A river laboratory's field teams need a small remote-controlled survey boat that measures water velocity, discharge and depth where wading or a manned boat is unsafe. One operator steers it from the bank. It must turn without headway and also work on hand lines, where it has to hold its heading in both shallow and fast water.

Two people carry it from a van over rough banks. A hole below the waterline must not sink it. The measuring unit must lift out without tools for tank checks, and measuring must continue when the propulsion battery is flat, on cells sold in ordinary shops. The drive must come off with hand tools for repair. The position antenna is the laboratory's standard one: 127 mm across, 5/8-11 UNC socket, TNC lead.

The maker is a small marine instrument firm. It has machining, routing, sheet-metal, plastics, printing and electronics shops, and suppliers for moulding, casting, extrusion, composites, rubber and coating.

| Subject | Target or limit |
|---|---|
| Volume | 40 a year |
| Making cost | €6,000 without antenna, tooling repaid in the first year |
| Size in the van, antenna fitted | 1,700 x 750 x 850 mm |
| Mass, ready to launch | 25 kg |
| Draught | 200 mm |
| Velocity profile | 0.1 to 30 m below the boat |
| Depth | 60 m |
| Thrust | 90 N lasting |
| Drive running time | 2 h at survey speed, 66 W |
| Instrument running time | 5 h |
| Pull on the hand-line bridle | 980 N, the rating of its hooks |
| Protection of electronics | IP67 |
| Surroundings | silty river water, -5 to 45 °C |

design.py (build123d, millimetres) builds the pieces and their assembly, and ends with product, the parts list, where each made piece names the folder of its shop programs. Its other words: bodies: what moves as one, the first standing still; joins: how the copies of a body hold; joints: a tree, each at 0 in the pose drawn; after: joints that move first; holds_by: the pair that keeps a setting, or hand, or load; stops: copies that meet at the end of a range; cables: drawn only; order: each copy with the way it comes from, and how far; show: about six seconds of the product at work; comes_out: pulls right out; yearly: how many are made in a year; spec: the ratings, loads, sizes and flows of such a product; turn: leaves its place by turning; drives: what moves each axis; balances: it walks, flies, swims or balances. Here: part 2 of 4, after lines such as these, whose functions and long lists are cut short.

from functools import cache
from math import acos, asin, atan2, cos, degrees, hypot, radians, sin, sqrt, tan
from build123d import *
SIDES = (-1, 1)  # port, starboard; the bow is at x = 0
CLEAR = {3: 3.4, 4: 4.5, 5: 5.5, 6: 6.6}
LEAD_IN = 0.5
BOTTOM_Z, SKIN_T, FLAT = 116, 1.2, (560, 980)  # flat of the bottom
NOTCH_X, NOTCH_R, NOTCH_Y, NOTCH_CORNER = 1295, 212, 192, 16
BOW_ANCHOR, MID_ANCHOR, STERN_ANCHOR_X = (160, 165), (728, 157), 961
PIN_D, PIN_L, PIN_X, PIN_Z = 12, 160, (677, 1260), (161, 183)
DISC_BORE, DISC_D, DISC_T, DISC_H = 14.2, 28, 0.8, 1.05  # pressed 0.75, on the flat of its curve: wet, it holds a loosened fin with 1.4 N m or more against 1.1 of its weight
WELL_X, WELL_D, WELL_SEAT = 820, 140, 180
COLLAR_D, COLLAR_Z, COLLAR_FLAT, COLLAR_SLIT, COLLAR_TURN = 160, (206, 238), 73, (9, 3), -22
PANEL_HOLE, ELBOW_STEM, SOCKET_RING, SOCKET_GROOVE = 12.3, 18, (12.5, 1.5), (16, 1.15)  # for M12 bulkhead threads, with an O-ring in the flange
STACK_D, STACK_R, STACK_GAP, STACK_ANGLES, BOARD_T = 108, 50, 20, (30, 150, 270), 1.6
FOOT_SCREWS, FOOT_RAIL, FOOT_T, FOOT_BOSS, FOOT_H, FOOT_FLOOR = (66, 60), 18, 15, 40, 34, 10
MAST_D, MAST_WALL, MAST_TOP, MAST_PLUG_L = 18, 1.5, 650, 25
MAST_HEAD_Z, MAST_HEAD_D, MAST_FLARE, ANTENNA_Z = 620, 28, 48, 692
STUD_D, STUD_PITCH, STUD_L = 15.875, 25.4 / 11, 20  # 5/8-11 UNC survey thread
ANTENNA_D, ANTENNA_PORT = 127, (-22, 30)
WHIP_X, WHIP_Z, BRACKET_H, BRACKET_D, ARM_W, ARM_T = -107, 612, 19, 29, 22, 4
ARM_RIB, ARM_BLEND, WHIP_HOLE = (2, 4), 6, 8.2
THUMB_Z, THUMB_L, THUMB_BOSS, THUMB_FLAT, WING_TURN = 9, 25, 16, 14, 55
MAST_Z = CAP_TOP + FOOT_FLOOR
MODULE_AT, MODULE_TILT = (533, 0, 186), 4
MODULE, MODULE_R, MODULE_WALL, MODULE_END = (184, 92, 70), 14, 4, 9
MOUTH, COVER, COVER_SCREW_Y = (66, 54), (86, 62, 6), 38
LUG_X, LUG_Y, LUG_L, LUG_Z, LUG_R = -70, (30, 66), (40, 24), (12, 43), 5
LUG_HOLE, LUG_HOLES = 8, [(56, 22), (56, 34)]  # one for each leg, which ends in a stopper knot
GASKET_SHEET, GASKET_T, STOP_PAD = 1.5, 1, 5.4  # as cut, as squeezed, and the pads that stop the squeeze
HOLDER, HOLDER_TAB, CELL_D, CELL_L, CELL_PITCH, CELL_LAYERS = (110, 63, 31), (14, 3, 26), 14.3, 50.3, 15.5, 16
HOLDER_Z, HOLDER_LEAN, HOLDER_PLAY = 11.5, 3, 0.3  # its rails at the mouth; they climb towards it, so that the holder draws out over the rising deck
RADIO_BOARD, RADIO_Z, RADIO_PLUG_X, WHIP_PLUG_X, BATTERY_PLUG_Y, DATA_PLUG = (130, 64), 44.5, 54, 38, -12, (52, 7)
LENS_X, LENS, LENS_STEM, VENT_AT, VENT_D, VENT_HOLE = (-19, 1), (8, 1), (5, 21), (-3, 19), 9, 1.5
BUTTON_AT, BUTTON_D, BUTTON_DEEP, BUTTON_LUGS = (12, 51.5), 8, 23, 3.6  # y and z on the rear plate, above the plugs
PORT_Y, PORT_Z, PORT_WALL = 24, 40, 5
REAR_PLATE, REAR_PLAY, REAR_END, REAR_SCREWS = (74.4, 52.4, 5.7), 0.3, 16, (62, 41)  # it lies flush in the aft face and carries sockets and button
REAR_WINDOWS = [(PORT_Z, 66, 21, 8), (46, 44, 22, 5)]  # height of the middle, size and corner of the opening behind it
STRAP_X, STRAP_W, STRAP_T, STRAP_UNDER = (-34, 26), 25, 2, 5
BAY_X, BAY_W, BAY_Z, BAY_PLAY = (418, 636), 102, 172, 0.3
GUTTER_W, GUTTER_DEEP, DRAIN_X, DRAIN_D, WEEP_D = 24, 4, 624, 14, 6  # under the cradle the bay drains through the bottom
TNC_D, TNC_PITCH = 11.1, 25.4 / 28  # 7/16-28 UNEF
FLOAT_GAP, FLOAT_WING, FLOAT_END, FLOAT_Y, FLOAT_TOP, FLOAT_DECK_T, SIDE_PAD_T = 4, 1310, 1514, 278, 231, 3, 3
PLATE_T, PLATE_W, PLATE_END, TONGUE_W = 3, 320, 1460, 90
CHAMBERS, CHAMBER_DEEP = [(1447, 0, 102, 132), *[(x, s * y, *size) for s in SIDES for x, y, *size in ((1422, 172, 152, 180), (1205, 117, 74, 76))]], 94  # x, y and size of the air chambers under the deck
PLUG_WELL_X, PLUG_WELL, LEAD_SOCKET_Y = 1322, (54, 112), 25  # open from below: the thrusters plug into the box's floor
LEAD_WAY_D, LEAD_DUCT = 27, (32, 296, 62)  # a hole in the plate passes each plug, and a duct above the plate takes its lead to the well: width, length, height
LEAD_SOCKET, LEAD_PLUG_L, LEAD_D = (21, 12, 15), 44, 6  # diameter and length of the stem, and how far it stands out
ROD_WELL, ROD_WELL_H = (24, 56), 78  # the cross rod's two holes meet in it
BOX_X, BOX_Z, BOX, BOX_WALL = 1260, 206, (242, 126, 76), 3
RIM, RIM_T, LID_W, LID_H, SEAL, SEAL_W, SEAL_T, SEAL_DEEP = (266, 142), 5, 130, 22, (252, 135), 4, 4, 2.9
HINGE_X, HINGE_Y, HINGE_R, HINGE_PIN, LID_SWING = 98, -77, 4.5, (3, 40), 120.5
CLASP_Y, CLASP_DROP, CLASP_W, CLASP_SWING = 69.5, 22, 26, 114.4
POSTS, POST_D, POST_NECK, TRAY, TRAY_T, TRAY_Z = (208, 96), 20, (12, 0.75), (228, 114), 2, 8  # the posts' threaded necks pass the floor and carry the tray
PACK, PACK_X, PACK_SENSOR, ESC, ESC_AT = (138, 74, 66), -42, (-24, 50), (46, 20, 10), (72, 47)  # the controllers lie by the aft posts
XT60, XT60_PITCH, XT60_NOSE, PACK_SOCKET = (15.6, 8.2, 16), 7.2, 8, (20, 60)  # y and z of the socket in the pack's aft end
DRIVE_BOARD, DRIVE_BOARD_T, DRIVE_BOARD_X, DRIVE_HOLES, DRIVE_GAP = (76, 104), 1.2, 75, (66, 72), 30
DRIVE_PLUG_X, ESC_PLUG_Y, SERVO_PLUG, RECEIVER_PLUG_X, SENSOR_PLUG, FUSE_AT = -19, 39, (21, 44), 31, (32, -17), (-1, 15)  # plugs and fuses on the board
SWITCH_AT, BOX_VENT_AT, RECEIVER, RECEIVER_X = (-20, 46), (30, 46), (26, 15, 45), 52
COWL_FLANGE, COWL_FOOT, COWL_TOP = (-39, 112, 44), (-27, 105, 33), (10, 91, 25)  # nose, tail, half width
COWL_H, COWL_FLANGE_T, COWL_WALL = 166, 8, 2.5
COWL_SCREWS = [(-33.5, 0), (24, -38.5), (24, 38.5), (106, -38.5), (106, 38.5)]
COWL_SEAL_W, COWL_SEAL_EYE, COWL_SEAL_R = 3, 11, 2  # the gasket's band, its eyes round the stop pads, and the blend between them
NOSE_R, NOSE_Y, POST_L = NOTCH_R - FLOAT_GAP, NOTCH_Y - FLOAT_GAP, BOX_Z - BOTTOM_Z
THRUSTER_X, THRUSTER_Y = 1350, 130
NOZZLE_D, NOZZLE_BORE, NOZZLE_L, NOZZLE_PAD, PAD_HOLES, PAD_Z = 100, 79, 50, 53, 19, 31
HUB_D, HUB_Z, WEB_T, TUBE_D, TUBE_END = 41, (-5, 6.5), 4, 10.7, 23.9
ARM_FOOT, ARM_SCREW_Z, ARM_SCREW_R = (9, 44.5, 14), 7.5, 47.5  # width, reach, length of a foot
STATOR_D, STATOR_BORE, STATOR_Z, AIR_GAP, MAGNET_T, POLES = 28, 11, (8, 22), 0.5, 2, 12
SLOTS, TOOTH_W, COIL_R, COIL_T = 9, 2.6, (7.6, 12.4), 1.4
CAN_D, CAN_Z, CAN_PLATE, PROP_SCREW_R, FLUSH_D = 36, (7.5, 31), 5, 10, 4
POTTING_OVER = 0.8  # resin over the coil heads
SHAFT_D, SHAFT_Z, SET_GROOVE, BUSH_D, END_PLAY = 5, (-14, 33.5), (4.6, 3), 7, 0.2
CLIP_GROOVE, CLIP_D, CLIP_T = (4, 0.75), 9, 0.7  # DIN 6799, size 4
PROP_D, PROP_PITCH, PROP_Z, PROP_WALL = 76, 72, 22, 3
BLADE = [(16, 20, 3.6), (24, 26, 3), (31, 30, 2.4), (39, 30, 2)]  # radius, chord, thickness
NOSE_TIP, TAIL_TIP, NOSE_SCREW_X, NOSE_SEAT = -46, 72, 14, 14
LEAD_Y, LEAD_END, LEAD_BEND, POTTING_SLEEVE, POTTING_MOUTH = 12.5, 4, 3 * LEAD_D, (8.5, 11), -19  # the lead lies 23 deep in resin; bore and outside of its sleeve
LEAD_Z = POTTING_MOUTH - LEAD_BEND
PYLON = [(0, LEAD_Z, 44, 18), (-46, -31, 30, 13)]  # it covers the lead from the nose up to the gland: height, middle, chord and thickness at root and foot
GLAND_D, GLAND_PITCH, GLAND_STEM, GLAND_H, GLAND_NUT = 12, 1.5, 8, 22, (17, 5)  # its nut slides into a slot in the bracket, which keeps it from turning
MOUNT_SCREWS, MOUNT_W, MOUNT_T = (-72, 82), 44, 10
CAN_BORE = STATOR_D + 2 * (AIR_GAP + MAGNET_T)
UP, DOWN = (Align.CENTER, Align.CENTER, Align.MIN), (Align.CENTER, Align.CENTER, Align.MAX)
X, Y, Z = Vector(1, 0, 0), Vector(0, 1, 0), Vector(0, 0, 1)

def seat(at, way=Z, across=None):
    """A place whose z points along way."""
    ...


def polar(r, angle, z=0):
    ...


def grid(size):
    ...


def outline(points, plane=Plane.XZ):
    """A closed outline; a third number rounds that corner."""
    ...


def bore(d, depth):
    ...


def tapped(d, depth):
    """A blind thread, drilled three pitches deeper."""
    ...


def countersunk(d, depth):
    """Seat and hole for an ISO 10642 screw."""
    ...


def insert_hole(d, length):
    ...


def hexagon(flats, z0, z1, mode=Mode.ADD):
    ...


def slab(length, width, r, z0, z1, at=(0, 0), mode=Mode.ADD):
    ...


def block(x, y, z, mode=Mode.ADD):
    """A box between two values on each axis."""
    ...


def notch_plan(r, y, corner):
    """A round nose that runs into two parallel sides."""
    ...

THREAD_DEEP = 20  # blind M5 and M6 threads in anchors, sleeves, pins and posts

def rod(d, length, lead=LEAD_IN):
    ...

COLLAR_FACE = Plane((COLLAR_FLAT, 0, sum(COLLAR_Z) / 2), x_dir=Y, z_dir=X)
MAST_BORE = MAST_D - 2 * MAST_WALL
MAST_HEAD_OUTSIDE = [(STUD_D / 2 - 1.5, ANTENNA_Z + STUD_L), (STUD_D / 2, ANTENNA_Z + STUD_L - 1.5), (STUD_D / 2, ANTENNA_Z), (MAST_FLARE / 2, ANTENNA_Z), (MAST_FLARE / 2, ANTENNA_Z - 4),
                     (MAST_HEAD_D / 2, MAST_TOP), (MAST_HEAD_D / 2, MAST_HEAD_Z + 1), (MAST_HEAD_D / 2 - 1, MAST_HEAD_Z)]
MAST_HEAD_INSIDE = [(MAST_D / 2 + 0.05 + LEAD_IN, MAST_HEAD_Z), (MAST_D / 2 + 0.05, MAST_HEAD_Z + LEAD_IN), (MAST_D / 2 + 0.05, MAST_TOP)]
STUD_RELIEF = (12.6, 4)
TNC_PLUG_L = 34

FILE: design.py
def foot_plan():
    with BuildSketch() as plan:
        with GridLocations(0, FOOT_SCREWS[1], 1, 2):
            SlotCenterToCenter(FOOT_SCREWS[0], FOOT_RAIL)
        Rectangle(FOOT_BOSS + 4, FOOT_SCREWS[1])
        fillet([v for v in plan.vertices() if abs(abs(v.X) - FOOT_BOSS / 2 - 2) < 0.01 and abs(v.Y) < FOOT_SCREWS[1] / 2], 7)
    return plan.sketch


def make_mast_foot():
    with BuildPart() as foot:
        extrude(foot_plan(), FOOT_T)
        Cylinder(FOOT_BOSS / 2, FOOT_H, align=UP)
        with Locations((0, 0, FOOT_H)):
            bore(MAST_D + 0.1, FOOT_H - FOOT_FLOOR)
        chamfer(foot.faces().sort_by(Axis.Z)[-1].edges(), 1)
        with Locations(*grid(FOOT_SCREWS)):
            Hole(CLEAR[5] / 2)
        with Locations(seat((0, 0, 0), -Z)):
            countersunk(6, FOOT_FLOOR)
    return foot.part


def make_mast_tube():
    with BuildPart() as tube:
        Cylinder(MAST_D / 2, MAST_TOP - MAST_Z, align=UP)
        Hole(MAST_BORE / 2)
    return tube.part


def make_mast_plug():
    with BuildPart() as plug:
        revolve(outline([(0, 0), *rod(MAST_BORE - 0.1, MAST_PLUG_L), (0, -MAST_PLUG_L)]), Axis.Z)
        Hole(3)
    return plug.part


def make_mast_head():
    root, wide = STUD_RELIEF[0] / 2, STUD_RELIEF[1]
    with BuildPart() as head:
        revolve(outline([(0, ANTENNA_Z + STUD_L), *MAST_HEAD_OUTSIDE, *MAST_HEAD_INSIDE, (0, MAST_TOP)]), Axis.Z)
        revolve(outline([(root, ANTENNA_Z), (STUD_D, ANTENNA_Z), (STUD_D, ANTENNA_Z + wide), (root, ANTENNA_Z + wide)]), Axis.Z, mode=Mode.SUBTRACT)
    return head.part


def make_antenna_base():
    r = ANTENNA_D / 2
    with BuildPart() as base:
        revolve(outline([(STUD_D / 2, 0), (r - 16, 0), (r - 1, 8, 3), (r - 1, 14), (14, 14), (14, STUD_L + 5), (0, STUD_L + 5), (0, STUD_L + 2), (STUD_D / 2, STUD_L + 2)]), Axis.Z)
        with Locations(ANTENNA_PORT):
            Cylinder(TNC_D / 2, 10, align=DOWN)
    return base.part


def make_antenna_radome():
    r = ANTENNA_D / 2
    with BuildPart() as radome:
        revolve(outline([(r - 3, 14), (r, 14), (r, 30, 2.5), (r - 6, 32), (44, 61, 5), (0, 65), (0, 62.5), (42, 58.5), (r - 8, 29), (r - 3, 28)]), Axis.Z)
    return radome.part


def make_coax_socket():
    """TNC bulkhead socket."""
    with BuildPart() as socket:
        Cylinder(6, 12, align=DOWN)
        hexagon(14, 0, 3)
        Cylinder(TNC_D / 2, 13, align=UP)
    return socket.part


def make_coax_plug():
    """TNC plug with its boot; the socket's end is at z = 0."""
    with BuildPart() as plug:
        revolve(outline([(0, 0), (TNC_D / 2, 0), (TNC_D / 2, -7), (7.5, -7, 0.5), (7.5, 8, 1), (4.5, 8), (4.5, 18), (3, TNC_PLUG_L), (0, TNC_PLUG_L)]), Axis.Z)
    return plug.part


def bracket_plans():
    """The hub, which runs out to the thumb screw's flat; hub and arm together; and the rib."""
    leave = degrees(atan2(THUMB_FLAT / 2, THUMB_BOSS) + acos(BRACKET_D / 2 / hypot(THUMB_FLAT / 2, THUMB_BOSS)))
    with BuildSketch() as hub:
        with BuildLine():
            rim = CenterArc((0, 0), BRACKET_D / 2, leave, 360 - 2 * leave)
            Polyline(rim @ 1, (THUMB_BOSS, -THUMB_FLAT / 2), (THUMB_BOSS, THUMB_FLAT / 2), rim @ 0)
        make_face()
    with BuildSketch() as whole:
        add(hub.sketch)
        SlotCenterPoint((WHIP_X / 2 - 2, 0), (0, 0), ARM_W)
        fillet([v for v in whole.vertices() if -BRACKET_D / 2 < v.X < 0], ARM_BLEND)
    with BuildSketch() as rib, Locations((WHIP_X / 2 - 4, (ARM_W - ARM_RIB[0]) / 2)):
        Rectangle(-WHIP_X - 32, ARM_RIB[0])
    return hub.sketch, whole.sketch, rib.sketch


def make_whip_bracket():
    """The top of the arm is at z = 0."""
    with BuildPart() as bracket:
        for plan, high in zip(bracket_plans(), (-BRACKET_H, -ARM_T, ARM_RIB[1])):
            extrude(plan, high, dir=Z)
        Hole(MAST_D / 2 + 0.2)
        with Locations((WHIP_X, 0)):
            Hole(WHIP_HOLE / 2)
        with Locations(seat((THUMB_BOSS, 0, -THUMB_Z), X)):
            bore(4, THUMB_BOSS)
    return bracket.part


def make_whip():
    with BuildPart() as whip:
        revolve(outline([(0, -13), (4, -13), (4, 0), (6, 0), (6, 27), (5.4, 27.6), (6, 28.2), (6, 70), (2.8, 142, 2), (0, 142)]), Axis.Z)
    return whip.part


# ---------------------------------------------------------------- power module
def across_module(x, width, height, r, z=MODULE[2] / 2):
    with BuildSketch(Plane.YZ.offset(x)) as section, Locations((0, z)):
        RectangleRounded(width, height, r)
    return section.sketch


MODULE_FRONT, MODULE_BACK = -MODULE[0] / 2, MODULE[0] / 2
HOLDER_SEAT = Pos(MODULE_FRONT, 0, HOLDER_Z) * Rot(0, HOLDER_LEAN, 0)
COVER_SCREWS = [(s * COVER_SCREW_Y, MODULE[2] / 2) for s in SIDES]
MODULE_PORTS = [seat((MODULE_BACK, y, PORT_Z), X) for y in (-PORT_Y, 0, PORT_Y)]  # whip, profiler, satellite antenna
HOLDER_X = HOLDER_PLAY + HOLDER_TAB[0] + HOLDER[0] / 2
HOLDER_END = HOLDER_X + HOLDER[0] / 2
CELLS = [seat((HOLDER_X + end * 2, (k - 1.5) * CELL_PITCH, (HOLDER[2] + layer * CELL_LAYERS) / 2), end * X) for layer in SIDES for end in SIDES for k in range(4)]
RADIO_X = MODULE_FRONT + 0.3 + RADIO_BOARD[0] / 2
LENSES = [Pos(x, 0, MODULE[2]) for x in LENS_X]
VENT = seat((VENT_AT[0], -MODULE[1] / 2, VENT_AT[1]), -Y)
BUTTON = seat((MODULE_BACK, *BUTTON_AT), X, Z)
REAR_SEAT = seat((MODULE_BACK - PORT_WALL - GASKET_T, 0, MODULE[2] / 2), X, Y)


def rear_window(plane=Plane.XY):
    """The opening that passes the nuts and leads behind the rear plate."""
    with BuildSketch(plane) as window:
        for z, *size in REAR_WINDOWS:
            with Locations((0, z - MODULE[2] / 2)):
                RectangleRounded(*size)
    return window.sketch


def make_module_case():
    length, width, height = MODULE
    wall, inner, side = MODULE_WALL, width / 2 - MODULE_WALL + 0.5, (MODULE_FRONT + 1, MODULE_FRONT + RADIO_BOARD[0] + 0.6)
    with BuildPart() as case:
        extrude(across_module(MODULE_FRONT, width, height, MODULE_R), length)
        fillet(case.faces().sort_by(Axis.X)[-1].edges(), 8)
        fillet(case.faces().sort_by(Axis.X)[0].edges(), 2)
        extrude(across_module(MODULE_FRONT + MODULE_END, width - 2 * wall, height - 2 * wall, MODULE_R - wall), length - MODULE_END - REAR_END, mode=Mode.SUBTRACT)
        extrude(across_module(MODULE_FRONT, *MOUTH, 2), MODULE_END, mode=Mode.SUBTRACT)
        rail = [(x, HOLDER_Z - (x - MODULE_FRONT) * tan(radians(HOLDER_LEAN))) for x in (side[0], side[1] + 3)]
        above = [(x, z + HOLDER[2] + HOLDER_PLAY) for x, z in rail]
        for s in SIDES:  # rails under, beside and over the cell holder, and the board's slots
            for edge, z, y0, y1 in ((rail, wall - 1, 20, 23), (above, RADIO_Z + BOARD_T + 2.5, RADIO_BOARD[1] / 2 - 2.5, inner)):
                extrude(outline([*edge, *[(x, z) for x, _ in edge[::-1]]], Plane.XZ.offset(-s * y0)), y1 - y0, dir=s * Y)
            block(side, (s * (HOLDER[1] / 2 + HOLDER_PLAY), s * inner), (20, 23))
            block((MODULE_FRONT, side[1]), (0, s * (RADIO_BOARD[1] / 2 + 0.3)), (RADIO_Z, RADIO_Z + BOARD_T + 0.5), Mode.SUBTRACT)
        with Locations(HOLDER_SEAT):
            block((HOLDER_END + HOLDER_PLAY, HOLDER_END + HOLDER_PLAY + 3), (-23, 23), (-2, 12))
        with Locations(*[seat((MODULE_FRONT, y, z), -X) for y, z in COVER_SCREWS]):
            insert_hole(3, 6)
        extrude(across_module(REAR_SEAT.position.X, REAR_PLATE[0] + 2 * REAR_PLAY, REAR_PLATE[1] + 2 * REAR_PLAY, REAR_PLATE[2] + REAR_PLAY), REAR_END, mode=Mode.SUBTRACT)
        extrude(rear_window(Plane(REAR_SEAT)), REAR_END, dir=-X, mode=Mode.SUBTRACT)
        with Locations(REAR_SEAT), Locations(*grid(REAR_SCREWS)):
            insert_hole(3, 6)
        with Locations(*LENSES):
            bore(LENS[0] + 0.3, LENS[1])
            bore(LENS_STEM[0] + 0.3, wall)
        with Locations(VENT):
            bore(VENT_HOLE, wall)
    return case.part


def make_rear_plate():
    """Sockets and button are fitted to it on the bench; z = 0 lies on the gasket, and y is up."""
    with BuildPart() as plate:
        slab(*REAR_PLATE, 0, PORT_WALL)
        with Locations(*grid(REAR_SCREWS)):
            Cylinder(STOP_PAD / 2, GASKET_T, align=DOWN)
            with Locations((0, 0, PORT_WALL)):
                countersunk(3, PORT_WALL + GASKET_T)
        for d, places in ((PANEL_HOLE, MODULE_PORTS), (BUTTON_D + 0.3, [BUTTON])):
            with Locations(*[(p.position.Y, p.position.Z - MODULE[2] / 2) for p in places]):
                Hole(d / 2)
    return plate.part


def make_rear_gasket():
    with BuildPart() as gasket:
        with BuildSketch():
            RectangleRounded(*REAR_PLATE)
            add(rear_window(), mode=Mode.SUBTRACT)
            with Locations(*grid(REAR_SCREWS)):
                Circle(STOP_PAD / 2 + 0.1, mode=Mode.SUBTRACT)
        extrude(amount=GASKET_SHEET)
    return gasket.part


def make_light_pipe():
    """Its lens lies flush with the case; the stem reaches down to a lamp on the board."""
    with BuildPart() as pipe:
        Cylinder(LENS[0] / 2, LENS[1], align=DOWN)
        Cylinder(LENS_STEM[0] / 2, LENS_STEM[1], align=DOWN)
    return pipe.part


def make_vent():
    """A membrane that lets the cells' gas out and no water in."""
    with BuildPart() as vent:
        Cylinder(VENT_D / 2, 0.3, align=UP)
    return vent.part


def make_power_button():
    """Sealed and latching; the wall's outer face is at z = 0."""
    r = BUTTON_D / 2
    with BuildPart() as button:
        revolve(outline([(0, 4), (r - 1, 4), (r - 1, 1.5), (r + 0.5, 1.5), (r + 1.3, 0.7), (r + 1.3, 0), (r, 0), (r, -12), (r - 0.6, -12), (r - 0.6, -18), (0, -18)]), Axis.Z)
        with GridLocations(BUTTON_LUGS, 0, 2, 1):
            Box(0.5, 1.8, BUTTON_DEEP, align=DOWN)
    return button.part


def make_module_cover():
    """z = 0 lies on the gasket."""
    with BuildPart() as cover:
        slab(*COVER[:2], 11, 0, COVER[2])
        fillet(cover.faces().sort_by(Axis.Z)[-1].edges(), 1.5)
        slab(MOUTH[0] - 1, MOUTH[1] - 1, 2, -GASKET_T, 0)
        with GridLocations(2 * COVER_SCREW_Y, 0, 2, 1):
            Cylinder(STOP_PAD / 2, GASKET_T, align=DOWN)
            Hole(CLEAR[3] / 2)
    return cover.part


def make_module_gasket():
    with BuildPart() as gasket:
        with BuildSketch():
            RectangleRounded(*COVER[:2], 11)
            RectangleRounded(*MOUTH, 2, mode=Mode.SUBTRACT)
            with GridLocations(2 * COVER_SCREW_Y, 0, 2, 1):
                Circle(STOP_PAD / 2 + 0.1, mode=Mode.SUBTRACT)
        extrude(amount=GASKET_SHEET)
    return gasket.part


def make_cell_holder():
    """Two-sided, for sixteen AA cells (IEC LR6); its lips snap over them, and a beaded tab behind the cover draws it out."""
    with BuildPart() as holder:
        with Locations((HOLDER_X, 0, HOLDER[2] / 2)):
            Box(*HOLDER)
            with Locations((-HOLDER[0] / 2 - HOLDER_TAB[0] / 2, 0)):
                Box(*HOLDER_TAB)
            with Locations((1 - HOLDER[0] / 2 - HOLDER_TAB[0], 0)):
                Box(2, HOLDER_TAB[1] + 3, HOLDER_TAB[2])
        with Locations(*CELLS):
            Cylinder(CELL_D / 2 + 0.25, CELL_L, align=UP, mode=Mode.SUBTRACT)
        for c in CELLS:
            p, way = c.position, 1 if c.position.X > HOLDER_X else -1
            out = 1 if p.Z > HOLDER[2] / 2 else -1
            block((p.X, p.X + way * CELL_L), (p.Y - CELL_D / 2 + 0.4, p.Y + CELL_D / 2 - 0.4), (p.Z, p.Z + out * CELL_D), Mode.SUBTRACT)
    return holder.part


def make_cell():
    with BuildPart() as cell:
        revolve(outline([(0, 0), (6.75, 0), (CELL_D / 2, 0.5), (CELL_D / 2, 48.6), (6.75, 49.1), (2.55, 49.1), (2.55, CELL_L), (0, CELL_L)]), Axis.Z)
    return cell.part


def make_radio_board():
    with BuildPart() as board:
        slab(*RADIO_BOARD, 2, 0, BOARD_T)
    return board.part


def make_module_cradle():
    """A ribbed wedge that gives the module the deck's slope; two tunnels pass the straps, and a lug on its solid fore end, let into the foam, takes the bridle's pull into the hull."""
    rise, half, floor = tan(radians(MODULE_TILT)), MODULE[0] / 2 + 4, BAY_Z - MODULE_AT[2]
    wide, middle = LUG_Y[1] - LUG_Y[0], (LUG_X, sum(LUG_Y) / 2)
    with BuildPart() as cradle:
        for length, z in zip(LUG_L, LUG_Z):
            with BuildSketch(Plane.XY.offset(z)), Locations(middle):
                RectangleRounded(length, wide, LUG_R)
        loft()
        slab(LUG_L[0], wide, LUG_R, floor, LUG_Z[0], middle)
        with Locations(*[seat((LUG_X, y, z), X) for y, z in LUG_HOLES]):
            Cylinder(LUG_HOLE / 2, 2 * LUG_L[0], mode=Mode.SUBTRACT)
        fillet(cradle.edges().filter_by(GeomType.ELLIPSE).filter_by(lambda edge: edge.is_closed), 1.5)
        with Locations(Rot(0, MODULE_TILT, 0)):  # the module's rounded edge leaves a cove at the lug's root
            add(extrude(across_module(MODULE_FRONT - 9, MODULE[1] + 0.8, MODULE[2] + 0.8, MODULE_R + 0.4), MODULE[0], mode=Mode.PRIVATE), mode=Mode.SUBTRACT)
        extrude(outline([(-half + 6, floor), (half, floor), (half, -half * rise + 6), (half - 3, -half * rise + 6), (half - 3, -(half - 3) * rise), (-half + 6, (half - 6) * rise)]), MODULE[1] / 2, both=True)
        for x0, x1 in ((STRAP_X[0] + 18, STRAP_X[1] - 18), (STRAP_X[1] + 18, half - 10)):
            slab(x1 - x0, MODULE[1] - 30, 4, floor + 2.5, 20, ((x0 + x1) / 2, 0), Mode.SUBTRACT)
            with Locations(((x0 + x1) / 2, 0, floor + 2.5)):
                bore(WEEP_D, 2.5)
        with Locations(Rot(0, MODULE_TILT, 0)), Locations(*[(x, 0, -STRAP_UNDER) for x in STRAP_X]):
            Box(STRAP_W + 2, MODULE[1], STRAP_T + 0.6, align=DOWN, mode=Mode.SUBTRACT)
    return cradle.part


def make_strap(width, z0, z1, r):
    """A hook-and-loop strap drawn tight round a section, its end lapped over the top."""
    t, y = STRAP_T, width / 2
    with BuildPart() as strap:
        extrude(outline([(-y - t, z0 - t, t), (y + t, z0 - t, t), (y + t, z1 + t, r + t), (-y - t, z1 + t, r + t)], Plane.YZ), STRAP_W / 2, both=True)
        block((-STRAP_W / 2, STRAP_W / 2), (-5, y - r), (z1 + t, z1 + 2 * t))
        extrude(outline([(-y, z0), (y, z0), (y, z1, r), (-y, z1, r)], Plane.YZ), STRAP_W / 2, both=True, mode=Mode.SUBTRACT)
    return strap.part


# ---------------------------------------------------------------- drive module
BOX_POSTS = [(BOX_X + x, y) for x, y in grid(POSTS)]
MOUNT_NUTS = [(THRUSTER_X + z, s * THRUSTER_Y) for s in SIDES for z in MOUNT_SCREWS]
LEAD_SOCKETS = [(PLUG_WELL_X - BOX_X, s * LEAD_SOCKET_Y) for s in SIDES]
FUSES = [(FUSE_AT[0], s * FUSE_AT[1]) for s in SIDES]
DRIVE_POSTS = [(DRIVE_BOARD_X + x, y) for x, y in grid(DRIVE_HOLES)]
POST_NECK_OUTSIDE = [(POST_NECK[0] / 2 - LEAD_IN, TRAY_Z), (POST_NECK[0] / 2, TRAY_Z - LEAD_IN), (POST_NECK[0] / 2, 0)]
POST_HOLE, POST_THREAD_END = POST_D + 0.5, 2
LEAD_WAYS = [(THRUSTER_X + LEAD_Z, s * THRUSTER_Y) for s in SIDES]
FLOAT_CORE_TOP, NUT_RELIEF = FLOAT_TOP - FLOAT_DECK_T, (12, 10)
SIDE_PAD = (FLOAT_END - FLOAT_WING - 6, FLOAT_CORE_TOP - BOTTOM_Z)
NUT_HOLE, NUT_HEAD, NUT_SET = 7, (10, 1), (4.3, 9.8)  # M5 hexagonal rivet nut: hole across flats, head, and where its thread lies once set


@cache
def float_plan():
    with BuildSketch() as plan:
        add(notch_plan(NOSE_R, NOSE_Y, NOTCH_CORNER - FLOAT_GAP))
        with Locations(((FLOAT_WING + FLOAT_END) / 2, 0)):
            Rectangle(FLOAT_END - FLOAT_WING, 2 * FLOAT_Y)
        wing = [v for v in plan.vertices() if abs(v.X - FLOAT_WING) < 0.01]
        fillet([v for v in wing if abs(v.Y) < FLOAT_Y - 1], 11)
        fillet([v for v in plan.vertices() if abs(v.Y) > FLOAT_Y - 1], 2)
    return plan.sketch


def make_float_core():
    with BuildPart() as core:
        with BuildSketch(Plane.XY.offset(BOTTOM_Z)):
            add(float_plan())
        extrude(amount=FLOAT_CORE_TOP - BOTTOM_Z, dir=Z)
        slab(BOX[0] + 1, BOX[1] + 1, 6.5, BOX_Z, FLOAT_TOP, (BOX_X, 0), Mode.SUBTRACT)
        for x, y, length, width in CHAMBERS:
            slab(length, width, 20, FLOAT_CORE_TOP - CHAMBER_DEEP, FLOAT_TOP, (x, y), Mode.SUBTRACT)
        slab(*PLUG_WELL, 11, BOTTOM_Z, BOX_Z, (PLUG_WELL_X, 0), Mode.SUBTRACT)
        slab(*LEAD_DUCT[:2], 11, BOTTOM_Z, BOTTOM_Z + LEAD_DUCT[2], (LEAD_WAYS[0][0], 0), Mode.SUBTRACT)
        slab(*ROD_WELL, 11, BOTTOM_Z, BOTTOM_Z + ROD_WELL_H, (PIN_X[1], 0), Mode.SUBTRACT)
        with Locations(*[(x, y, BOX_Z) for x, y in BOX_POSTS]):
            bore(POST_HOLE, POST_L)
        with Locations(*[seat((x, y, BOTTOM_Z), -Z) for x, y in MOUNT_NUTS]):
            bore(*NUT_RELIEF)
        with Locations(seat((PIN_X[1], 0, PIN_Z[1]), Y)):
            Hole((PIN_D + 0.2) / 2)
    return core.part


def make_float_deck():
    with BuildPart() as sheet:
        extrude(float_plan(), FLOAT_DECK_T, dir=Z)
        slab(BOX[0] + 1, BOX[1] + 1, 6.5, 0, FLOAT_DECK_T, (BOX_X, 0), Mode.SUBTRACT)
    return sheet.part


def make_side_pad():
    with BuildPart() as pad:
        slab(*SIDE_PAD, 2, 0, SIDE_PAD_T)
    return pad.part


def make_mounting_plate():
    """It carries the thrusters; its tongue reaches under the hull to the stern anchor."""
    half = [(STERN_ANCHOR_X - 25, TONGUE_W / 2, 15), (NOTCH_X - NOSE_R, TONGUE_W / 2, 30), (BOX_POSTS[0][0] - 15, POSTS[1] / 2 + 20, 30), (MOUNT_NUTS[0][0] - 20, PLATE_W / 2, 20), (PLATE_END, PLATE_W / 2, 15)]
    with BuildPart() as plate:
        extrude(outline(half + [(x, -y, r) for x, y, r in half[::-1]], Plane.XY), PLATE_T, dir=Z)
        slab(92, 60, 15, 0, PLATE_T, (BOX_X - 34, 0), Mode.SUBTRACT)
        slab(*PLUG_WELL, 11, 0, PLATE_T, (PLUG_WELL_X, 0), Mode.SUBTRACT)
        slab(50, 170, 15, 0, PLATE_T, (PLATE_END - 48, 0), Mode.SUBTRACT)
        for d, places in ((CLEAR[6], [(STERN_ANCHOR_X, 0)]), (CLEAR[5], BOX_POSTS), (LEAD_WAY_D, LEAD_WAYS)):
            with Locations(*places):
                Hole(d / 2)
        with Locations(*MOUNT_NUTS):
            hexagon(NUT_HOLE, 0, PLATE_T, Mode.SUBTRACT)
    return plate.part


def make_box_post():
    """A nut on its neck clamps the box's floor on an O-ring. Bedded in heat-conducting paste at both ends, it leads the tray's heat down to the mounting plate, which lies in the water."""
    with BuildPart() as post:
        revolve(outline([(0, TRAY_Z), *POST_NECK_OUTSIDE, *rod(POST_D, POST_L), (0, -POST_L)]), Axis.Z)
        with Locations(Pos(0, 0, TRAY_Z), seat((0, 0, -POST_L), -Z)):
            tapped(5, THREAD_DEEP)
    return post.part


def knuckles(spans, profile, y, z, hole):
    """Lugs of one profile at both hinges or latches, with the pin's hole."""
    for x in (-HINGE_X, HINGE_X):
        for a, b in spans:
            extrude(outline(profile, Plane.YZ.offset(x + a)), b - a, dir=X)
        with Locations(seat((x, y, z), X)):
            Cylinder(hole / 2, HINGE_PIN[1] + 2, mode=Mode.SUBTRACT)

def make_box_base():
    """Of a stock hinged enclosure, which its supplier drills."""
    length, width, height = BOX
    r, pivot = HINGE_R, height - CLASP_DROP
    with BuildPart() as box:
        slab(length, width, 6, 0, height)
        slab(length + 4, LID_W + 2, 6, height - 16, height)
        slab(*RIM, 4, height - RIM_T - 1, height)
        slab(length - 2 * BOX_WALL, width - 2 * BOX_WALL, 3, BOX_WALL, height, mode=Mode.SUBTRACT)
        with BuildSketch(Plane.XY.offset(height)):
            RectangleRounded(SEAL[0] + SEAL_W + 0.6, SEAL[1] + SEAL_W + 0.6, 6.3)
            RectangleRounded(SEAL[0] - SEAL_W - 0.6, SEAL[1] - SEAL_W - 0.6, 1.7, mode=Mode.SUBTRACT)
        extrude(amount=-SEAL_DEEP, mode=Mode.SUBTRACT)
        knuckles([(-16, -13.5), (-10, 10), (13.5, 16)], [(-width / 2, height - 16), (HINGE_Y - r, height - 8), (HINGE_Y - r, height + r, 4), (HINGE_Y + r, height + r, 4), (HINGE_Y + r, height - 3), (-width / 2, height - 3)], HINGE_Y, height, HINGE_PIN[0])
        knuckles([(-20, -CLASP_W / 2 - 0.4), (CLASP_W / 2 + 0.4, 20)], [(width / 2, pivot - 10), (CLASP_Y + r, pivot - r, 3), (CLASP_Y + r, pivot + r, 3), (width / 2, pivot + r)], CLASP_Y, pivot, HINGE_PIN[0])
        with Locations(*grid(POSTS)):
            Hole(PANEL_HOLE / 2, BOX_WALL)
            Cylinder(SOCKET_GROOVE[0] / 2, SOCKET_GROOVE[1], align=UP, mode=Mode.SUBTRACT)
        with Locations(*LEAD_SOCKETS):
            Hole((LEAD_SOCKET[0] + 0.3) / 2, BOX_WALL)
        for (x, z), d in ((SWITCH_AT, PANEL_HOLE), (BOX_VENT_AT, VENT_HOLE)):
            with Locations(seat((x, width / 2, z), Y)):
                bore(d, BOX_WALL)
    return box.part


def make_box_lid():
    """z = 0 lies on the base's rim."""
    length, r = BOX[0], HINGE_R
    with BuildPart() as lid:
        slab(length, LID_W, 4, 0, LID_H)
        fillet(lid.faces().sort_by(Axis.Z)[-1].edges(), 1.5)
        slab(*RIM, 4, 0, RIM_T)
        for s in SIDES:
            block((s * (RIM[0] / 2 - 2.5), s * RIM[0] / 2), (4 - RIM[1] / 2, RIM[1] / 2 - 4), (RIM_T, RIM_T + 3))
        block((-77, 77), (LID_W / 2 - 2, LID_W / 2 + 4), (LID_H - 4, LID_H - 0.5))
        slab(length - 2 * BOX_WALL, LID_W - 2 * BOX_WALL, 2, 0, LID_H - BOX_WALL, mode=Mode.SUBTRACT)
        knuckles([(-19, -16.4), (-13.1, -10.4), (10.4, 13.1), (16.4, 19)], [(1 - LID_W / 2, 12), (HINGE_Y - r, 8, 3), (HINGE_Y - r, -r, 4), (HINGE_Y + r, -r, 4), (HINGE_Y + r, 1), (1 - LID_W / 2, 1)], HINGE_Y, 0, HINGE_PIN[0] + 0.3)
        with Locations(*[(x, y, LID_H) for x, y in COWL_SCREWS]):
            bore(CLEAR[3], BOX_WALL)
        with Locations((RECEIVER_X - 30, 0, LID_H)):
            bore(10, BOX_WALL)
    return lid.part


def make_lid_latch():
    """About its pin; its ramp of 14 degrees draws the lid down under a thumb on the tab, and the rim then bears outboard of the pin, which keeps it shut."""
    hook = CLASP_DROP + RIM_T
    with BuildPart() as latch:
        extrude(outline([(-4, -4, 3.5), (6, -4, 3.5), (6, hook + 2), (13, hook + 14.5), (10.5, hook + 16), (4, hook + 5), (-4, hook + 5, 1), (-4, hook + 1), (0, hook), (2, hook), (2, 5), (-4, 3)], Plane.YZ), CLASP_W / 2, both=True)
        with Locations(seat((0, 0, 0), X)):
            Hole((HINGE_PIN[0] + 0.3) / 2)
    return latch.part


def make_lid_gasket():
    with BuildPart() as gasket:
        with BuildSketch():
            RectangleRounded(SEAL[0] + SEAL_W, SEAL[1] + SEAL_W, 6)
            RectangleRounded(SEAL[0] - SEAL_W, SEAL[1] - SEAL_W, 2, mode=Mode.SUBTRACT)
        extrude(amount=SEAL_T)
    return gasket.part


def cowl_section(size, z, inset=0):
    """Round at the nose and square at the tail."""
    nose, tail, half = size[0] + inset, size[1] - inset, size[2] - inset
    with BuildSketch(Plane.XY.offset(z)) as section:
        with BuildLine():
            ThreePointArc((nose + half, half), (nose, 0), (nose + half, -half))
            FilletPolyline((nose + half, -half), (tail, -half), (tail, half), (nose + half, half), radius=5 - inset)
        make_face()
    return section.sketch


def make_cowl():
    with BuildPart() as cowl:
        loft([cowl_section(COWL_FOOT, COWL_FLANGE_T), cowl_section(COWL_TOP, COWL_H)])
        fillet(cowl.faces().sort_by(Axis.Z)[-1].edges(), 3)
        extrude(cowl_section(COWL_FLANGE, 0), COWL_FLANGE_T, dir=Z)
        fillet(cowl.faces().filter_by(Plane.XY).sort_by(Axis.Z)[1].outer_wire().edges(), 2)
        loft([cowl_section(COWL_FOOT, COWL_FLANGE_T, COWL_WALL), cowl_section(COWL_TOP, COWL_H - COWL_WALL - 0.5, COWL_WALL)], mode=Mode.SUBTRACT)
        extrude(cowl_section(COWL_FOOT, 0, COWL_WALL), COWL_FLANGE_T, dir=Z, mode=Mode.SUBTRACT)
        with Locations(*[(x, y, COWL_FLANGE_T) for x, y in COWL_SCREWS]):
            Cylinder(STOP_PAD / 2, COWL_FLANGE_T + GASKET_T, align=DOWN)
            bore(CLEAR[3], COWL_FLANGE_T + GASKET_T)
            bore(6.2, 1)
    return cowl.part


def make_cowl_gasket():
    """A band along the flange's edge, narrow so that the lid stays flat between the screws."""
    with BuildSketch() as window:
        add(cowl_section(COWL_FLANGE, 0, COWL_SEAL_W))
        with Locations(*COWL_SCREWS):
            Circle(COWL_SEAL_EYE / 2, mode=Mode.SUBTRACT)
        fillet([v for v in window.vertices() if any(hypot(v.X - x, v.Y - y) < COWL_SEAL_EYE for x, y in COWL_SCREWS)], COWL_SEAL_R)
    with BuildPart() as gasket:
        with BuildSketch():
            add(cowl_section(COWL_FLANGE, 0))
            add(window.sketch, mode=Mode.SUBTRACT)
            with Locations(*COWL_SCREWS):
                Circle(STOP_PAD / 2 + 0.1, mode=Mode.SUBTRACT)
        extrude(amount=GASKET_SHEET, dir=Z)
    return gasket.part


def make_tray():
    """It carries the battery, the board and the speed controllers, and passes their heat to the four posts."""
    with BuildPart() as tray:
        with BuildSketch():
            RectangleRounded(*TRAY, 4)
            with Locations(*[(PACK_X, s * (PACK[1] / 2 + 1.5)) for s in SIDES]):
                RectangleRounded(STRAP_W + 2, 3, 0.5, mode=Mode.SUBTRACT)
            for d, places in ((CLEAR[5], grid(POSTS)), (LEAD_SOCKET[0] + 3, LEAD_SOCKETS), (3, DRIVE_POSTS)):
                with Locations(*places):
                    Circle(d / 2, mode=Mode.SUBTRACT)
        extrude(amount=TRAY_T)
    return tray.part


def make_drive_board():
    with BuildPart() as board:
        slab(*DRIVE_BOARD, 3, 0, DRIVE_BOARD_T)
        with Locations(*grid(DRIVE_HOLES)):
            Hole(1.6)
        with Locations(*FUSES):  # the pegs of the fuse holders
            Hole(1.2)
    return board.part


def make_battery_pack():
    with BuildPart() as pack:
        Box(*PACK, align=UP)
        fillet(pack.edges().filter_by(Axis.X), 9)
        with Locations(seat((PACK[0] / 2, *PACK_SOCKET), X, Y)):
            Box(XT60[0] - 2, XT60[1] - 2, XT60_NOSE, align=DOWN, mode=Mode.SUBTRACT)
    return pack.part


def make_battery_plug():
    """XT60; its nose points to -z and is a push fit in the socket, and a lead runs to each pole."""
    with BuildPart() as plug:
        Box(*XT60, align=UP)
        Box(XT60[0] - 1.95, XT60[1] - 1.95, XT60_NOSE - 0.5, align=DOWN)
        with GridLocations(XT60_PITCH, 0, 2, 1):
            Hole(2.7)
    return plug.part


def make_speed_controller():
    with BuildPart() as controller:
        Box(*ESC, align=UP)
        fillet(controller.edges().filter_by(Axis.X), 2)
    return controller.part


def make_receiver():
    """With its dipole standing on it."""
    with BuildPart() as receiver:
        slab(*RECEIVER[:2], 2, 0, RECEIVER[2])
        revolve(outline([(0, RECEIVER[2]), (5, RECEIVER[2]), (5, 70), (3.5, 150, 2), (0, 150)]), Axis.Z)
    return receiver.part


def make_main_switch():
    """Sealed toggle switch; the wall's outer face is at z = 0."""
    with BuildPart() as switch:
        block((-16.5, 16.5), (-10.5, 10.5), (-BOX_WALL - 17, -BOX_WALL))
        Cylinder(6, BOX_WALL, align=DOWN)
        Cylinder(6, 6, align=UP)
    return switch.part


def make_switch_boot():
    """A nut with a rubber boot over the lever."""
    with BuildPart() as boot:
        hexagon(16, 0, 5)
        revolve(outline([(0, 5), (7.5, 5), (7, 10), (4, 13), (3.5, 24, 2.5), (0, 24)]), Axis.Z)
        with Locations(seat((0, 0, 0), -Z)):
            bore(12, 7)
    return boot.part


def make_lead_socket():
    """Three-pole panel socket, sold with the seal under its flange; the floor's outer face is at z = 0."""
    d, stem, out = LEAD_SOCKET
    with BuildPart() as socket:
        revolve(outline([(0, -stem), (d / 2, -stem), (d / 2, 0), (13.5, 0), (13.5, 3), (10, 3), (10, out), (7, out), (7, 4), (0, 4)]), Axis.Z)
    return socket.part


def make_lead_plug():
    """With its coupling ring, and the gland that grips the lead; the socket's end is at z = 0."""
    with BuildPart() as plug:
        revolve(outline([(0, -10), (6.4, -10), (6.9, -9.5), (6.9, 0), (10, 0), (10, -9), (12.5, -9, 0.5), (12.5, 7, 1), (10, 7), (10, 28), (8.5, 28), (8.5, LEAD_PLUG_L, 4), (0, LEAD_PLUG_L)]), Axis.Z)
    return plug.part


# ---------------------------------------------------------------- thrusters
ARM_SEATS = [seat(polar(ARM_SCREW_R, a, ARM_SCREW_Z), polar(1, a)) for a in range(0, 360, 90)]
PAD_SEATS = [(x, PAD_Z + z) for x, z in grid((PAD_HOLES, PAD_HOLES))]
GLAND_NUT_Z = MOUNT_T - GLAND_STEM + 0.5
CAN_FLOOR = CAN_Z[1] - CAN_PLATE
CAN_OUTSIDE = [(CAN_D / 2, CAN_Z[0]), (CAN_D / 2, CAN_Z[1] - LEAD_IN), (CAN_D / 2 - LEAD_IN, CAN_Z[1])]
CAN_INSIDE = [(CAN_BORE / 2 - 1.5, CAN_FLOOR), (CAN_BORE / 2 - 1.5, STATOR_Z[1]), (CAN_BORE / 2, STATOR_Z[1]), (CAN_BORE / 2, CAN_Z[0] + 0.3), (CAN_BORE / 2 + 0.3, CAN_Z[0])]
SHAFT_SEAT = SHAFT_D - 0.02
FLUSH_HOLES = [(0, s * PROP_SCREW_R) for s in SIDES]  # through the can's floor and the propeller's hub: water runs past the thrust bearing
COLLAR_L = 6
FRONT_WASHER_Z = HUB_Z[0] - 2 - END_PLAY
SET_SCREW_Z = FRONT_WASHER_Z - COLLAR_L / 2
SHAFT_OUTSIDE = [(r, SHAFT_Z[1] + z) for r, z in rod(SHAFT_D, SHAFT_Z[1] - SHAFT_Z[0], 0.3)]
SHAFT_GROOVES = [(CLIP_GROOVE[0], CAN_Z[1], CAN_Z[1] + CLIP_GROOVE[1]), (SET_GROOVE[0], SET_SCREW_Z - SET_GROOVE[1] / 2, SET_SCREW_Z + SET_GROOVE[1] / 2)]


def ogive(z0, z1, r):
    """Half the section of a streamlined cone from its base at z0 to its tip at z1."""
    with BuildSketch(Plane.XZ) as section:
        with BuildLine():
            Polyline((0, z1), (0, z0), (r, z0))
            Spline((r, z0), (0, z1), tangents=[(0, z1 - z0), (-3 * r, (z1 - z0) / 2)])
        make_face()
    return section.sketch


def make_nozzle():
    """With the tail cone on four vanes, and the mounting pad on top."""
    r, inner, tail = NOZZLE_D / 2, NOZZLE_BORE / 2, CAN_Z[1] + PROP_WALL + 1
    with BuildPart() as nozzle:
        revolve(outline([(r, 0, 3), (r, 16, 6), (r - 2.5, 22, 6), (r - 3.5, NOZZLE_L, 1.5), (inner + 3, NOZZLE_L, 1.5), (inner, NOZZLE_L - 14, 30), (inner, 9, 12), (inner + 4, 0, 3)]), Axis.Z)
        with BuildSketch(Plane.XZ.offset(-NOZZLE_PAD)), Locations((0, PAD_Z)):
            RectangleRounded(PAD_HOLES + 11, PAD_HOLES + 11, 5)
        extrude(amount=NOZZLE_PAD - inner - 3)
        revolve(ogive(tail, TAIL_TIP, HUB_D / 2), Axis.Z)
        for a in range(45, 360, 90):
            with BuildSketch(Plane(polar(HUB_D / 2 - 4, a, NOZZLE_L - 8), x_dir=Z, z_dir=polar(1, a))):
                Ellipse(6, 1.6)
            extrude(amount=inner - HUB_D / 2 + 8)
        revolve(ogive(tail, TAIL_TIP - 5, HUB_D / 2 - 3), Axis.Z, mode=Mode.SUBTRACT)
        with PolarLocations((ARM_FOOT[1] + 0.1 + inner - 2) / 2, 4):
            Box(ARM_FOOT[1] + 0.1 - inner + 2, ARM_FOOT[0] + 0.5, ARM_FOOT[2], align=UP, mode=Mode.SUBTRACT)
        with Locations(*ARM_SEATS):
            bore(3.2, 4)
            Cylinder(3.1, 6, align=UP, mode=Mode.SUBTRACT)
        with Locations(*[seat((x, NOZZLE_PAD, z), Y) for x, z in PAD_SEATS]):
            insert_hole(3, 6)
    return nozzle.part


def make_stator_base():
    """Four arms carry the hub, and the hub the bearing tube and the sleeve in which the lead is potted."""
    r, (front, back), inner = HUB_D / 2, HUB_Z, NOZZLE_BORE / 2
    with BuildPart() as base:
        for a in range(0, 360, 90):
            for radius, z, chord in ((r - 2, (front + back) / 2, back - front - 1), (inner + 1, ARM_SCREW_Z, 9)):
                with BuildSketch(Plane(polar(radius, a, z), x_dir=Z, z_dir=polar(1, a))):
                    Ellipse(chord / 2, 2.5)
            loft()
        with PolarLocations((ARM_FOOT[1] + inner) / 2, 4), Locations((0, 0, 1)):
            Box(ARM_FOOT[1] - inner, ARM_FOOT[0], ARM_FOOT[2] - 1, align=UP)
        with Locations(*ARM_SEATS), Locations((0, 0, -4)):
            Cylinder(3.2, 8.5, align=DOWN)
        revolve(outline([(2.8, front), (r, front), (r, back), (r - 3, back), (r - 3, front + WEB_T), (7, front + WEB_T), (7, STATOR_Z[0]), (TUBE_D / 2, STATOR_Z[0]), (TUBE_D / 2, TUBE_END - LEAD_IN), (TUBE_D / 2 - LEAD_IN, TUBE_END), (2.8, TUBE_END)]), Axis.Z)
        with Locations(*[seat((s * NOSE_SCREW_X, 0, front), -Z) for s in SIDES]):
            Cylinder(4.2, 10, align=DOWN)
            insert_hole(3, 6)
        with Locations(seat((0, 0, front), -Z), Pos(0, 0, TUBE_END)):
            bore(BUSH_D, 4.5)
        with Locations(*ARM_SEATS):
            bore(2.3, 10.5)
        with Locations((0, LEAD_Y, POTTING_MOUTH)):
            Cylinder(POTTING_SLEEVE[1] / 2, front - POTTING_MOUTH, align=UP)
            Cylinder(POTTING_SLEEVE[0] / 2, front + WEB_T - POTTING_MOUTH, align=UP, mode=Mode.SUBTRACT)
    return base.part


def make_nose_cone():
    front, r = HUB_Z[0], HUB_D / 2
    with BuildPart() as nose:
        revolve(ogive(front, NOSE_TIP, r), Axis.Z)
        revolve(ogive(front, NOSE_TIP + 6, r - 3), Axis.Z, mode=Mode.SUBTRACT)
        with Locations(*[seat((s * NOSE_SCREW_X, 0, front - NOSE_SEAT), -Z) for s in SIDES]):
            Cylinder(4, NOSE_SEAT, align=DOWN)
            bore(CLEAR[3], NOSE_SEAT)
        with BuildSketch(Plane.XY.offset(front - NOSE_SEAT)):  # the heads lie in scallops that are open to the outside
            for s in SIDES:
                SlotCenterPoint((s * r, 0), (s * NOSE_SCREW_X, 0), 6.4)
        extrude(amount=-30, mode=Mode.SUBTRACT)
        with BuildSketch(Plane.XZ.offset(POTTING_SLEEVE[1] / 2 + 0.5 - LEAD_Y)):
            SlotCenterPoint((0, front), (0, POTTING_MOUTH - 0.5), POTTING_SLEEVE[1] + 0.6)
            SlotCenterPoint((0, front), (0, LEAD_Z + 5), LEAD_D + 1)
        extrude(amount=-r, mode=Mode.SUBTRACT)
    return nose.part


def make_stator():
    """A stack of laminations: nine teeth with pole shoes."""
    z0, z1 = STATOR_Z
    with BuildPart() as stator:
        with BuildSketch(Plane.XY.offset(z0)):
            Circle(STATOR_D / 2)
            Circle(STATOR_D / 2 - 1.2, mode=Mode.SUBTRACT)
            with PolarLocations(STATOR_D / 2, SLOTS, 180 / SLOTS):
                Rectangle(4, 1.8, mode=Mode.SUBTRACT)
            with PolarLocations(10, SLOTS):
                Rectangle(7, TOOTH_W)
            Circle(COIL_R[0] - 0.1)
            Circle(STATOR_BORE / 2, mode=Mode.SUBTRACT)
        extrude(amount=z1 - z0)
    return stator.part


def make_coil():
    """Enamelled wire round the tooth that points along x."""
    z0, z1 = STATOR_Z
    with BuildPart() as coil:
        with BuildSketch(Plane.YZ.offset(COIL_R[0])), Locations((0, (z0 + z1) / 2)):
            RectangleRounded(TOOTH_W + 2 * COIL_T, z1 - z0 + 2 * COIL_T, COIL_T)
            Rectangle(TOOTH_W, z1 - z0, mode=Mode.SUBTRACT)
        extrude(amount=COIL_R[1] - COIL_R[0])
    return coil.part


def make_stator_potting():
    """Cast under vacuum: it fills slots, hub and sleeve, and encloses the coils, their joints and the end of the lead's abraded polyurethane jacket."""
    r, hub, top = STATOR_D / 2, HUB_D / 2 - 3, STATOR_Z[1] + COIL_T + POTTING_OVER
    floor, tube = HUB_Z[0] + WEB_T, TUBE_D / 2
    solids = [make_stator_base(), make_stator(), *[Rot(0, 0, 360 * k / SLOTS) * make_coil() for k in range(SLOTS)]]
    with BuildPart() as resin:
        revolve(outline([(7, floor), (hub, floor), (hub, HUB_Z[1] - 0.5), (r, HUB_Z[1] - 0.5), (r, top, 0.8), (tube + 1, top), (tube + 1, STATOR_Z[0]), (7, STATOR_Z[0])]), Axis.Z)
        with Locations((0, LEAD_Y, POTTING_MOUTH)):
            Cylinder(POTTING_SLEEVE[0] / 2, floor - POTTING_MOUTH, align=UP)
        add(solids, mode=Mode.SUBTRACT)
        with Locations(*[seat((s * NOSE_SCREW_X, 0, HUB_Z[0]), -Z) for s in SIDES]):
            insert_hole(3, 6)
        with Locations((0, LEAD_Y, LEAD_END)):
            bore(LEAD_D + 0.1, LEAD_END - POTTING_MOUTH)
    return resin.part


def make_rotor_can():
    with BuildPart() as can:
        revolve(outline([*CAN_OUTSIDE, (SHAFT_SEAT / 2, CAN_Z[1]), (SHAFT_SEAT / 2, CAN_FLOOR), *CAN_INSIDE]), Axis.Z)
        with Locations(*[(s * PROP_SCREW_R, 0, CAN_Z[1]) for s in SIDES]):
            bore(3, CAN_PLATE)
        with Locations(*FLUSH_HOLES):
            Hole(FLUSH_D / 2)
    return can.part


def make_motor_shaft():
    """Astern, a clip behind the can and the collar's screw carry the thrust, each in its groove."""
    with BuildPart() as shaft:
        revolve(outline([(0, SHAFT_Z[1]), *SHAFT_OUTSIDE, (0, SHAFT_Z[0])]), Axis.Z)
        for root, z0, z1 in SHAFT_GROOVES:
            revolve(outline([(root / 2, z0), (SHAFT_D, z0), (SHAFT_D, z1), (root / 2, z1)]), Axis.Z, mode=Mode.SUBTRACT)
    return shaft.part


def make_magnet():
    r = STATOR_D / 2 + AIR_GAP
    with BuildPart() as magnet:
        revolve(outline([(r, STATOR_Z[0]), (r + MAGNET_T - 0.03, STATOR_Z[0]), (r + MAGNET_T - 0.03, STATOR_Z[1]), (r, STATOR_Z[1])]), Axis.Z, 0.8 * 360 / POLES)
    return magnet.part


def make_propeller(hand):
    """Three blades on a hub that slips over the rotor can; hand is 1 for a right-handed one."""
    end = CAN_Z[1] + PROP_WALL
    with BuildPart() as propeller:
        for a in range(0, 360, 120):
            for r, chord, thick in BLADE:
                way = polar(radians(360) * r, a + 90, hand * PROP_PITCH)
                with BuildSketch(Plane(polar(r, a, PROP_Z), x_dir=way, z_dir=polar(1, a))):
                    Ellipse(chord / 2, thick / 2)
            loft()
        Cylinder(PROP_D / 2, 4 * end, mode=Mode.INTERSECT)
        with Locations((0, 0, end)):
            Cylinder(HUB_D / 2, end - CAN_Z[0], align=DOWN)
        with Locations((0, 0, CAN_Z[1])):
            bore(CAN_D + 0.3, end)
            Cylinder(CLIP_D / 2 + 0.5, PROP_WALL, align=UP, mode=Mode.SUBTRACT)
        with Locations(*[(s * PROP_SCREW_R, 0, end) for s in SIDES]):
            bore(CLEAR[3], PROP_WALL)
        with Locations(*[(x, y, end) for x, y in FLUSH_HOLES]):
            bore(FLUSH_D + 1, PROP_WALL)
    return propeller.part


def make_thruster_bracket():
    """Along x as the boat; z = 0 lies on the nozzle's pad. The lead runs up inside its pylon to a gland, which takes any pull."""
    (x0, x1), low = MOUNT_SCREWS, LEAD_Y - NOZZLE_PAD
    with BuildPart() as bracket:
        for z, x, chord, thick in PYLON:
            with BuildSketch(Plane.XY.offset(z)), Locations((x, 0)):
                Ellipse(chord / 2, thick / 2)
        loft()
        revolve(ogive(HUB_Z[0], NOSE_TIP - 1, HUB_D / 2 + 1).moved(Pos(0, 0, -NOZZLE_PAD) * Rot(0, 90, 0)), Axis((0, 0, -NOZZLE_PAD), X), mode=Mode.SUBTRACT)
        with BuildSketch(), Locations(((x0 + x1) / 2, 0)):
            Ellipse((x1 - x0) / 2 + 16, MOUNT_W / 2)
        extrude(amount=MOUNT_T)
        with BuildLine(Plane.XZ):
            FilletPolyline((LEAD_Z, MOUNT_T), (LEAD_Z, low), (0, low), radius=LEAD_BEND)
        with BuildSketch(Plane.XY.offset(MOUNT_T)), Locations((LEAD_Z, 0)):
            Circle(LEAD_D / 2 + 0.5)
        sweep(mode=Mode.SUBTRACT)
        with Locations((LEAD_Z, 0, MOUNT_T)):
            bore(GLAND_D + 0.4, GLAND_STEM + 0.5)
        half, tip = GLAND_NUT[0] / 2 + 0.2, (GLAND_NUT[0] + 0.4) / sqrt(3)
        nut_slot = [(LEAD_Z + x, y) for x, y in ((0, -tip), (half, -tip / 2), (half, MOUNT_W), (-half, MOUNT_W), (-half, -tip / 2))]
        extrude(outline(nut_slot, Plane.XY.offset(GLAND_NUT_Z + GLAND_NUT[1])), GLAND_NUT[1] + 0.5, dir=-Z, mode=Mode.SUBTRACT)
        with Locations(*[(z, x, MOUNT_T) for x, z in PAD_SEATS]):
            countersunk(3, MOUNT_T)
        for x in (-2, 60):
            slab(24, 18, 4, 3, MOUNT_T, (x, 0), Mode.SUBTRACT)
        with Locations((x0, 0, MOUNT_T), (x1, 0, MOUNT_T)):
            bore(NUT_HEAD[0] + 0.6, NUT_HEAD[1])
            Hole(CLEAR[5] / 2)
    return bracket.part


def make_bush():
    """Flanged plain bush 5 x 7 x 5; three grooves lead water over its thrust face."""
    with BuildPart() as bush:
        revolve(outline([(2.53, 1), (5.5, 1), (5.5, 0), (BUSH_D / 2, 0), (BUSH_D / 2, -3.5), (BUSH_D / 2 - 0.3, -4), (2.53, -4)]), Axis.Z)
        with Locations((0, 0, 1)), PolarLocations(4, 3):
            Box(4, 1, 0.4, align=DOWN, mode=Mode.SUBTRACT)
    return bush.part


def make_shaft_collar():
    with BuildPart() as collar:
        Cylinder(5.5, COLLAR_L)
        Hole(SHAFT_D / 2 + 0.02)
        with Locations(seat((0, -5.5, 0), -Y)):
            bore(3, 5.5)
    return collar.part


# ---------------------------------------------------------------- standard parts
HEADS = {"ISO4762": {3: (5.5, 3, 2.5), 5: (8.5, 5, 4)}, "ISO7380": {3: (5.7, 1.65, 2), 5: (9.5, 2.75, 3), 6: (10.5, 3.3, 4)}, "ISO7045": {5: (9.5, 3.7, 0), 6: (12, 4.6, 0)}, "TAPPING": {2.9: (5.5, 2.4, 0)}}


def make_screw(kind, d, length):
    shank = [(0, -length), (0.38 * d, -length), (d / 2, 0.12 * d - length)]
    with BuildPart() as screw:
        if kind == "ISO10642":
            revolve(outline([*shank, (d / 2, -0.62 * d), (1.12 * d, 0), (0, 0)]), Axis.Z)
            hexagon(0.66 * d, -0.4 * d, 0, Mode.SUBTRACT)
        else:
            wide, high, key = HEADS[kind][d]
            crown = [(wide / 2, 0.9 * high), (0.45 * wide, high)] if kind == "ISO4762" else [(wide / 2, 0.3 * high), (0.36 * wide, 0.8 * high, high), (0.2 * wide, high)]
            revolve(outline([*shank, (d / 2, 0), (wide / 2, 0), *crown, (0, high)]), Axis.Z)
            if key:
                hexagon(key, 0.45 * high, high, Mode.SUBTRACT)
            else:
                with Locations((0, 0, high)), PolarLocations(0, 2, angular_range=180):
                    Box(0.5 * wide, 0.1 * wide, high, mode=Mode.SUBTRACT)
    return screw.part


def make_thumb_screw(d, length, head, high):
    with BuildPart() as screw:
        Cylinder(head / 2, high, align=UP)
        with PolarLocations(head / 2, 24):
            Box(0.6, 0.6, 2 * high, rotation=(0, 0, 45), mode=Mode.SUBTRACT)
        Cylinder(d / 2, length, align=DOWN)
    return screw.part


def make_set_screw():
    with BuildPart() as screw:
        revolve(outline([(0, 0), (1.5, 0), (1.5, -2.6), (1.1, -3), (0, -3)]), Axis.Z)
        hexagon(1.5, -1.2, 0, Mode.SUBTRACT)
    return screw.part


def make_spring_pin(d, length):
    """ISO 8752, drawn as it sits in its hole."""
    with BuildPart() as pin:
        revolve(outline([(0, 0), (0.4 * d, 0), (d / 2, 0.1 * d), (d / 2, length - 0.1 * d), (0.4 * d, length), (0, length)]), Axis.Z)
        Hole(0.3 * d)
        block((-0.06 * d, 0.06 * d), (0, d), (0, length), Mode.SUBTRACT)
    return pin.part


def make_shaft_clip():
    """E-clip, open towards +x."""
    with BuildPart() as clip:
        Cylinder(CLIP_D / 2, CLIP_T, align=UP)
        Hole(CLIP_GROOVE[0] / 2)
        block((0, CLIP_D), (-0.42 * CLIP_GROOVE[0], 0.42 * CLIP_GROOVE[0]), (0, CLIP_T), Mode.SUBTRACT)
    return clip.part


def make_disc_spring():
    """At its working height; the outer rim bears at z = 0."""
    with BuildPart() as spring:
        revolve(outline([(DISC_D / 2, 0), (DISC_D / 2, DISC_T), (DISC_BORE / 2, DISC_H), (DISC_BORE / 2, DISC_H - DISC_T)]), Axis.Z)
    return spring.part


def make_washer(hole, d, t):
    with BuildPart() as washer:
        Cylinder(d / 2, t, align=UP)
        Hole(hole / 2)
    return washer.part


def make_nut(d, flats, high):
    with BuildPart() as nut:
        hexagon(flats, 0, high)
        Hole(d / 2)
    return nut.part


def make_lock_nut():
    """ISO 10511 M3, with its nylon ring."""
    with BuildPart() as nut:
        hexagon(5.5, 0, 2.4)
        revolve(outline([(0, 2.4), (2.6, 2.4), (2.6, 4, 0.8), (0, 4)]), Axis.Z)
        Hole(1.5)
    return nut.part


def make_wing_nut():
    """M4, 20 over the wings."""
    with BuildPart() as nut:
        for s in SIDES:
            extrude(outline([(s * 2, 0.7), (s * 4, 0.7), (s * 10, 5, 3), (s * 10, 10.5, 2.5), (s * 5, 10.5, 2.5), (s * 2, 4.5)]), 0.95, both=True)
        Cone(4, 3, 4.6, align=UP)
        Hole(2)
    return nut.part


def make_insert(d, length):
    with BuildPart() as insert:
        Cylinder((d + 1) / 2, length, align=DOWN)
        Hole(d / 2)
    return insert.part


def make_rivet_nut():
    """As set: its head lies under the plate at z = 0, its neck is folded to a collar on top."""
    with BuildPart() as nut:
        Cylinder(NUT_HEAD[0] / 2, NUT_HEAD[1], align=DOWN)
        hexagon(NUT_HOLE - 0.1, 0, NUT_SET[1])
        with Locations((0, 0, PLATE_T)):
            Cylinder(4.7, NUT_SET[0] - PLATE_T, align=UP)
        Hole(2.5)
        with Locations((0, 0, NUT_SET[0])):
            bore(5.6, NUT_SET[1])
    return nut.part


def make_gland():
    """For a cable of 3 to 6.5; its shoulder is at z = 0."""
    with BuildPart() as gland:
        Cylinder(GLAND_D / 2, GLAND_STEM, align=DOWN)
        hexagon(15, 0, 3.5)
        revolve(outline([(0, 3.5), (6, 3.5), (6, 5.5), (8.4, 5.5), (8.4, 16), (6, GLAND_H), (0, GLAND_H)]), Axis.Z)
        Hole(LEAD_D / 2 + 0.05)
    return gland.part


def make_standoff(length):
    with BuildPart() as standoff:
        hexagon(5.5, 0, length)
        Cylinder(1.5, 6, align=DOWN)
        with Locations((0, 0, length)):
            bore(3, 8)
    return standoff.part


def make_oring(middle, cord):
    with BuildPart() as ring:
        Torus(middle / 2, cord / 2)
    return ring.part


# ---------------------------------------------------------------- places
HERE = Pos(0, 0, 0)
PROFILER = Pos(WELL_X, 0, 0)
COLLAR = PROFILER * Rot(0, 0, COLLAR_TURN)
LATCH = COLLAR * COLLAR_FACE.location
BRACKET = PROFILER * Pos(0, 0, WHIP_Z)
POWER = Pos(MODULE_AT) * Rot(0, MODULE_TILT, 0)
DRAWER = POWER * HOLDER_SEAT
COVER_FACE = POWER * seat((MODULE_FRONT, 0, MODULE[2] / 2), -X, Y)
REAR_FACE = POWER * REAR_SEAT
BOX_FLOOR = Pos(BOX_X, 0, BOX_Z)
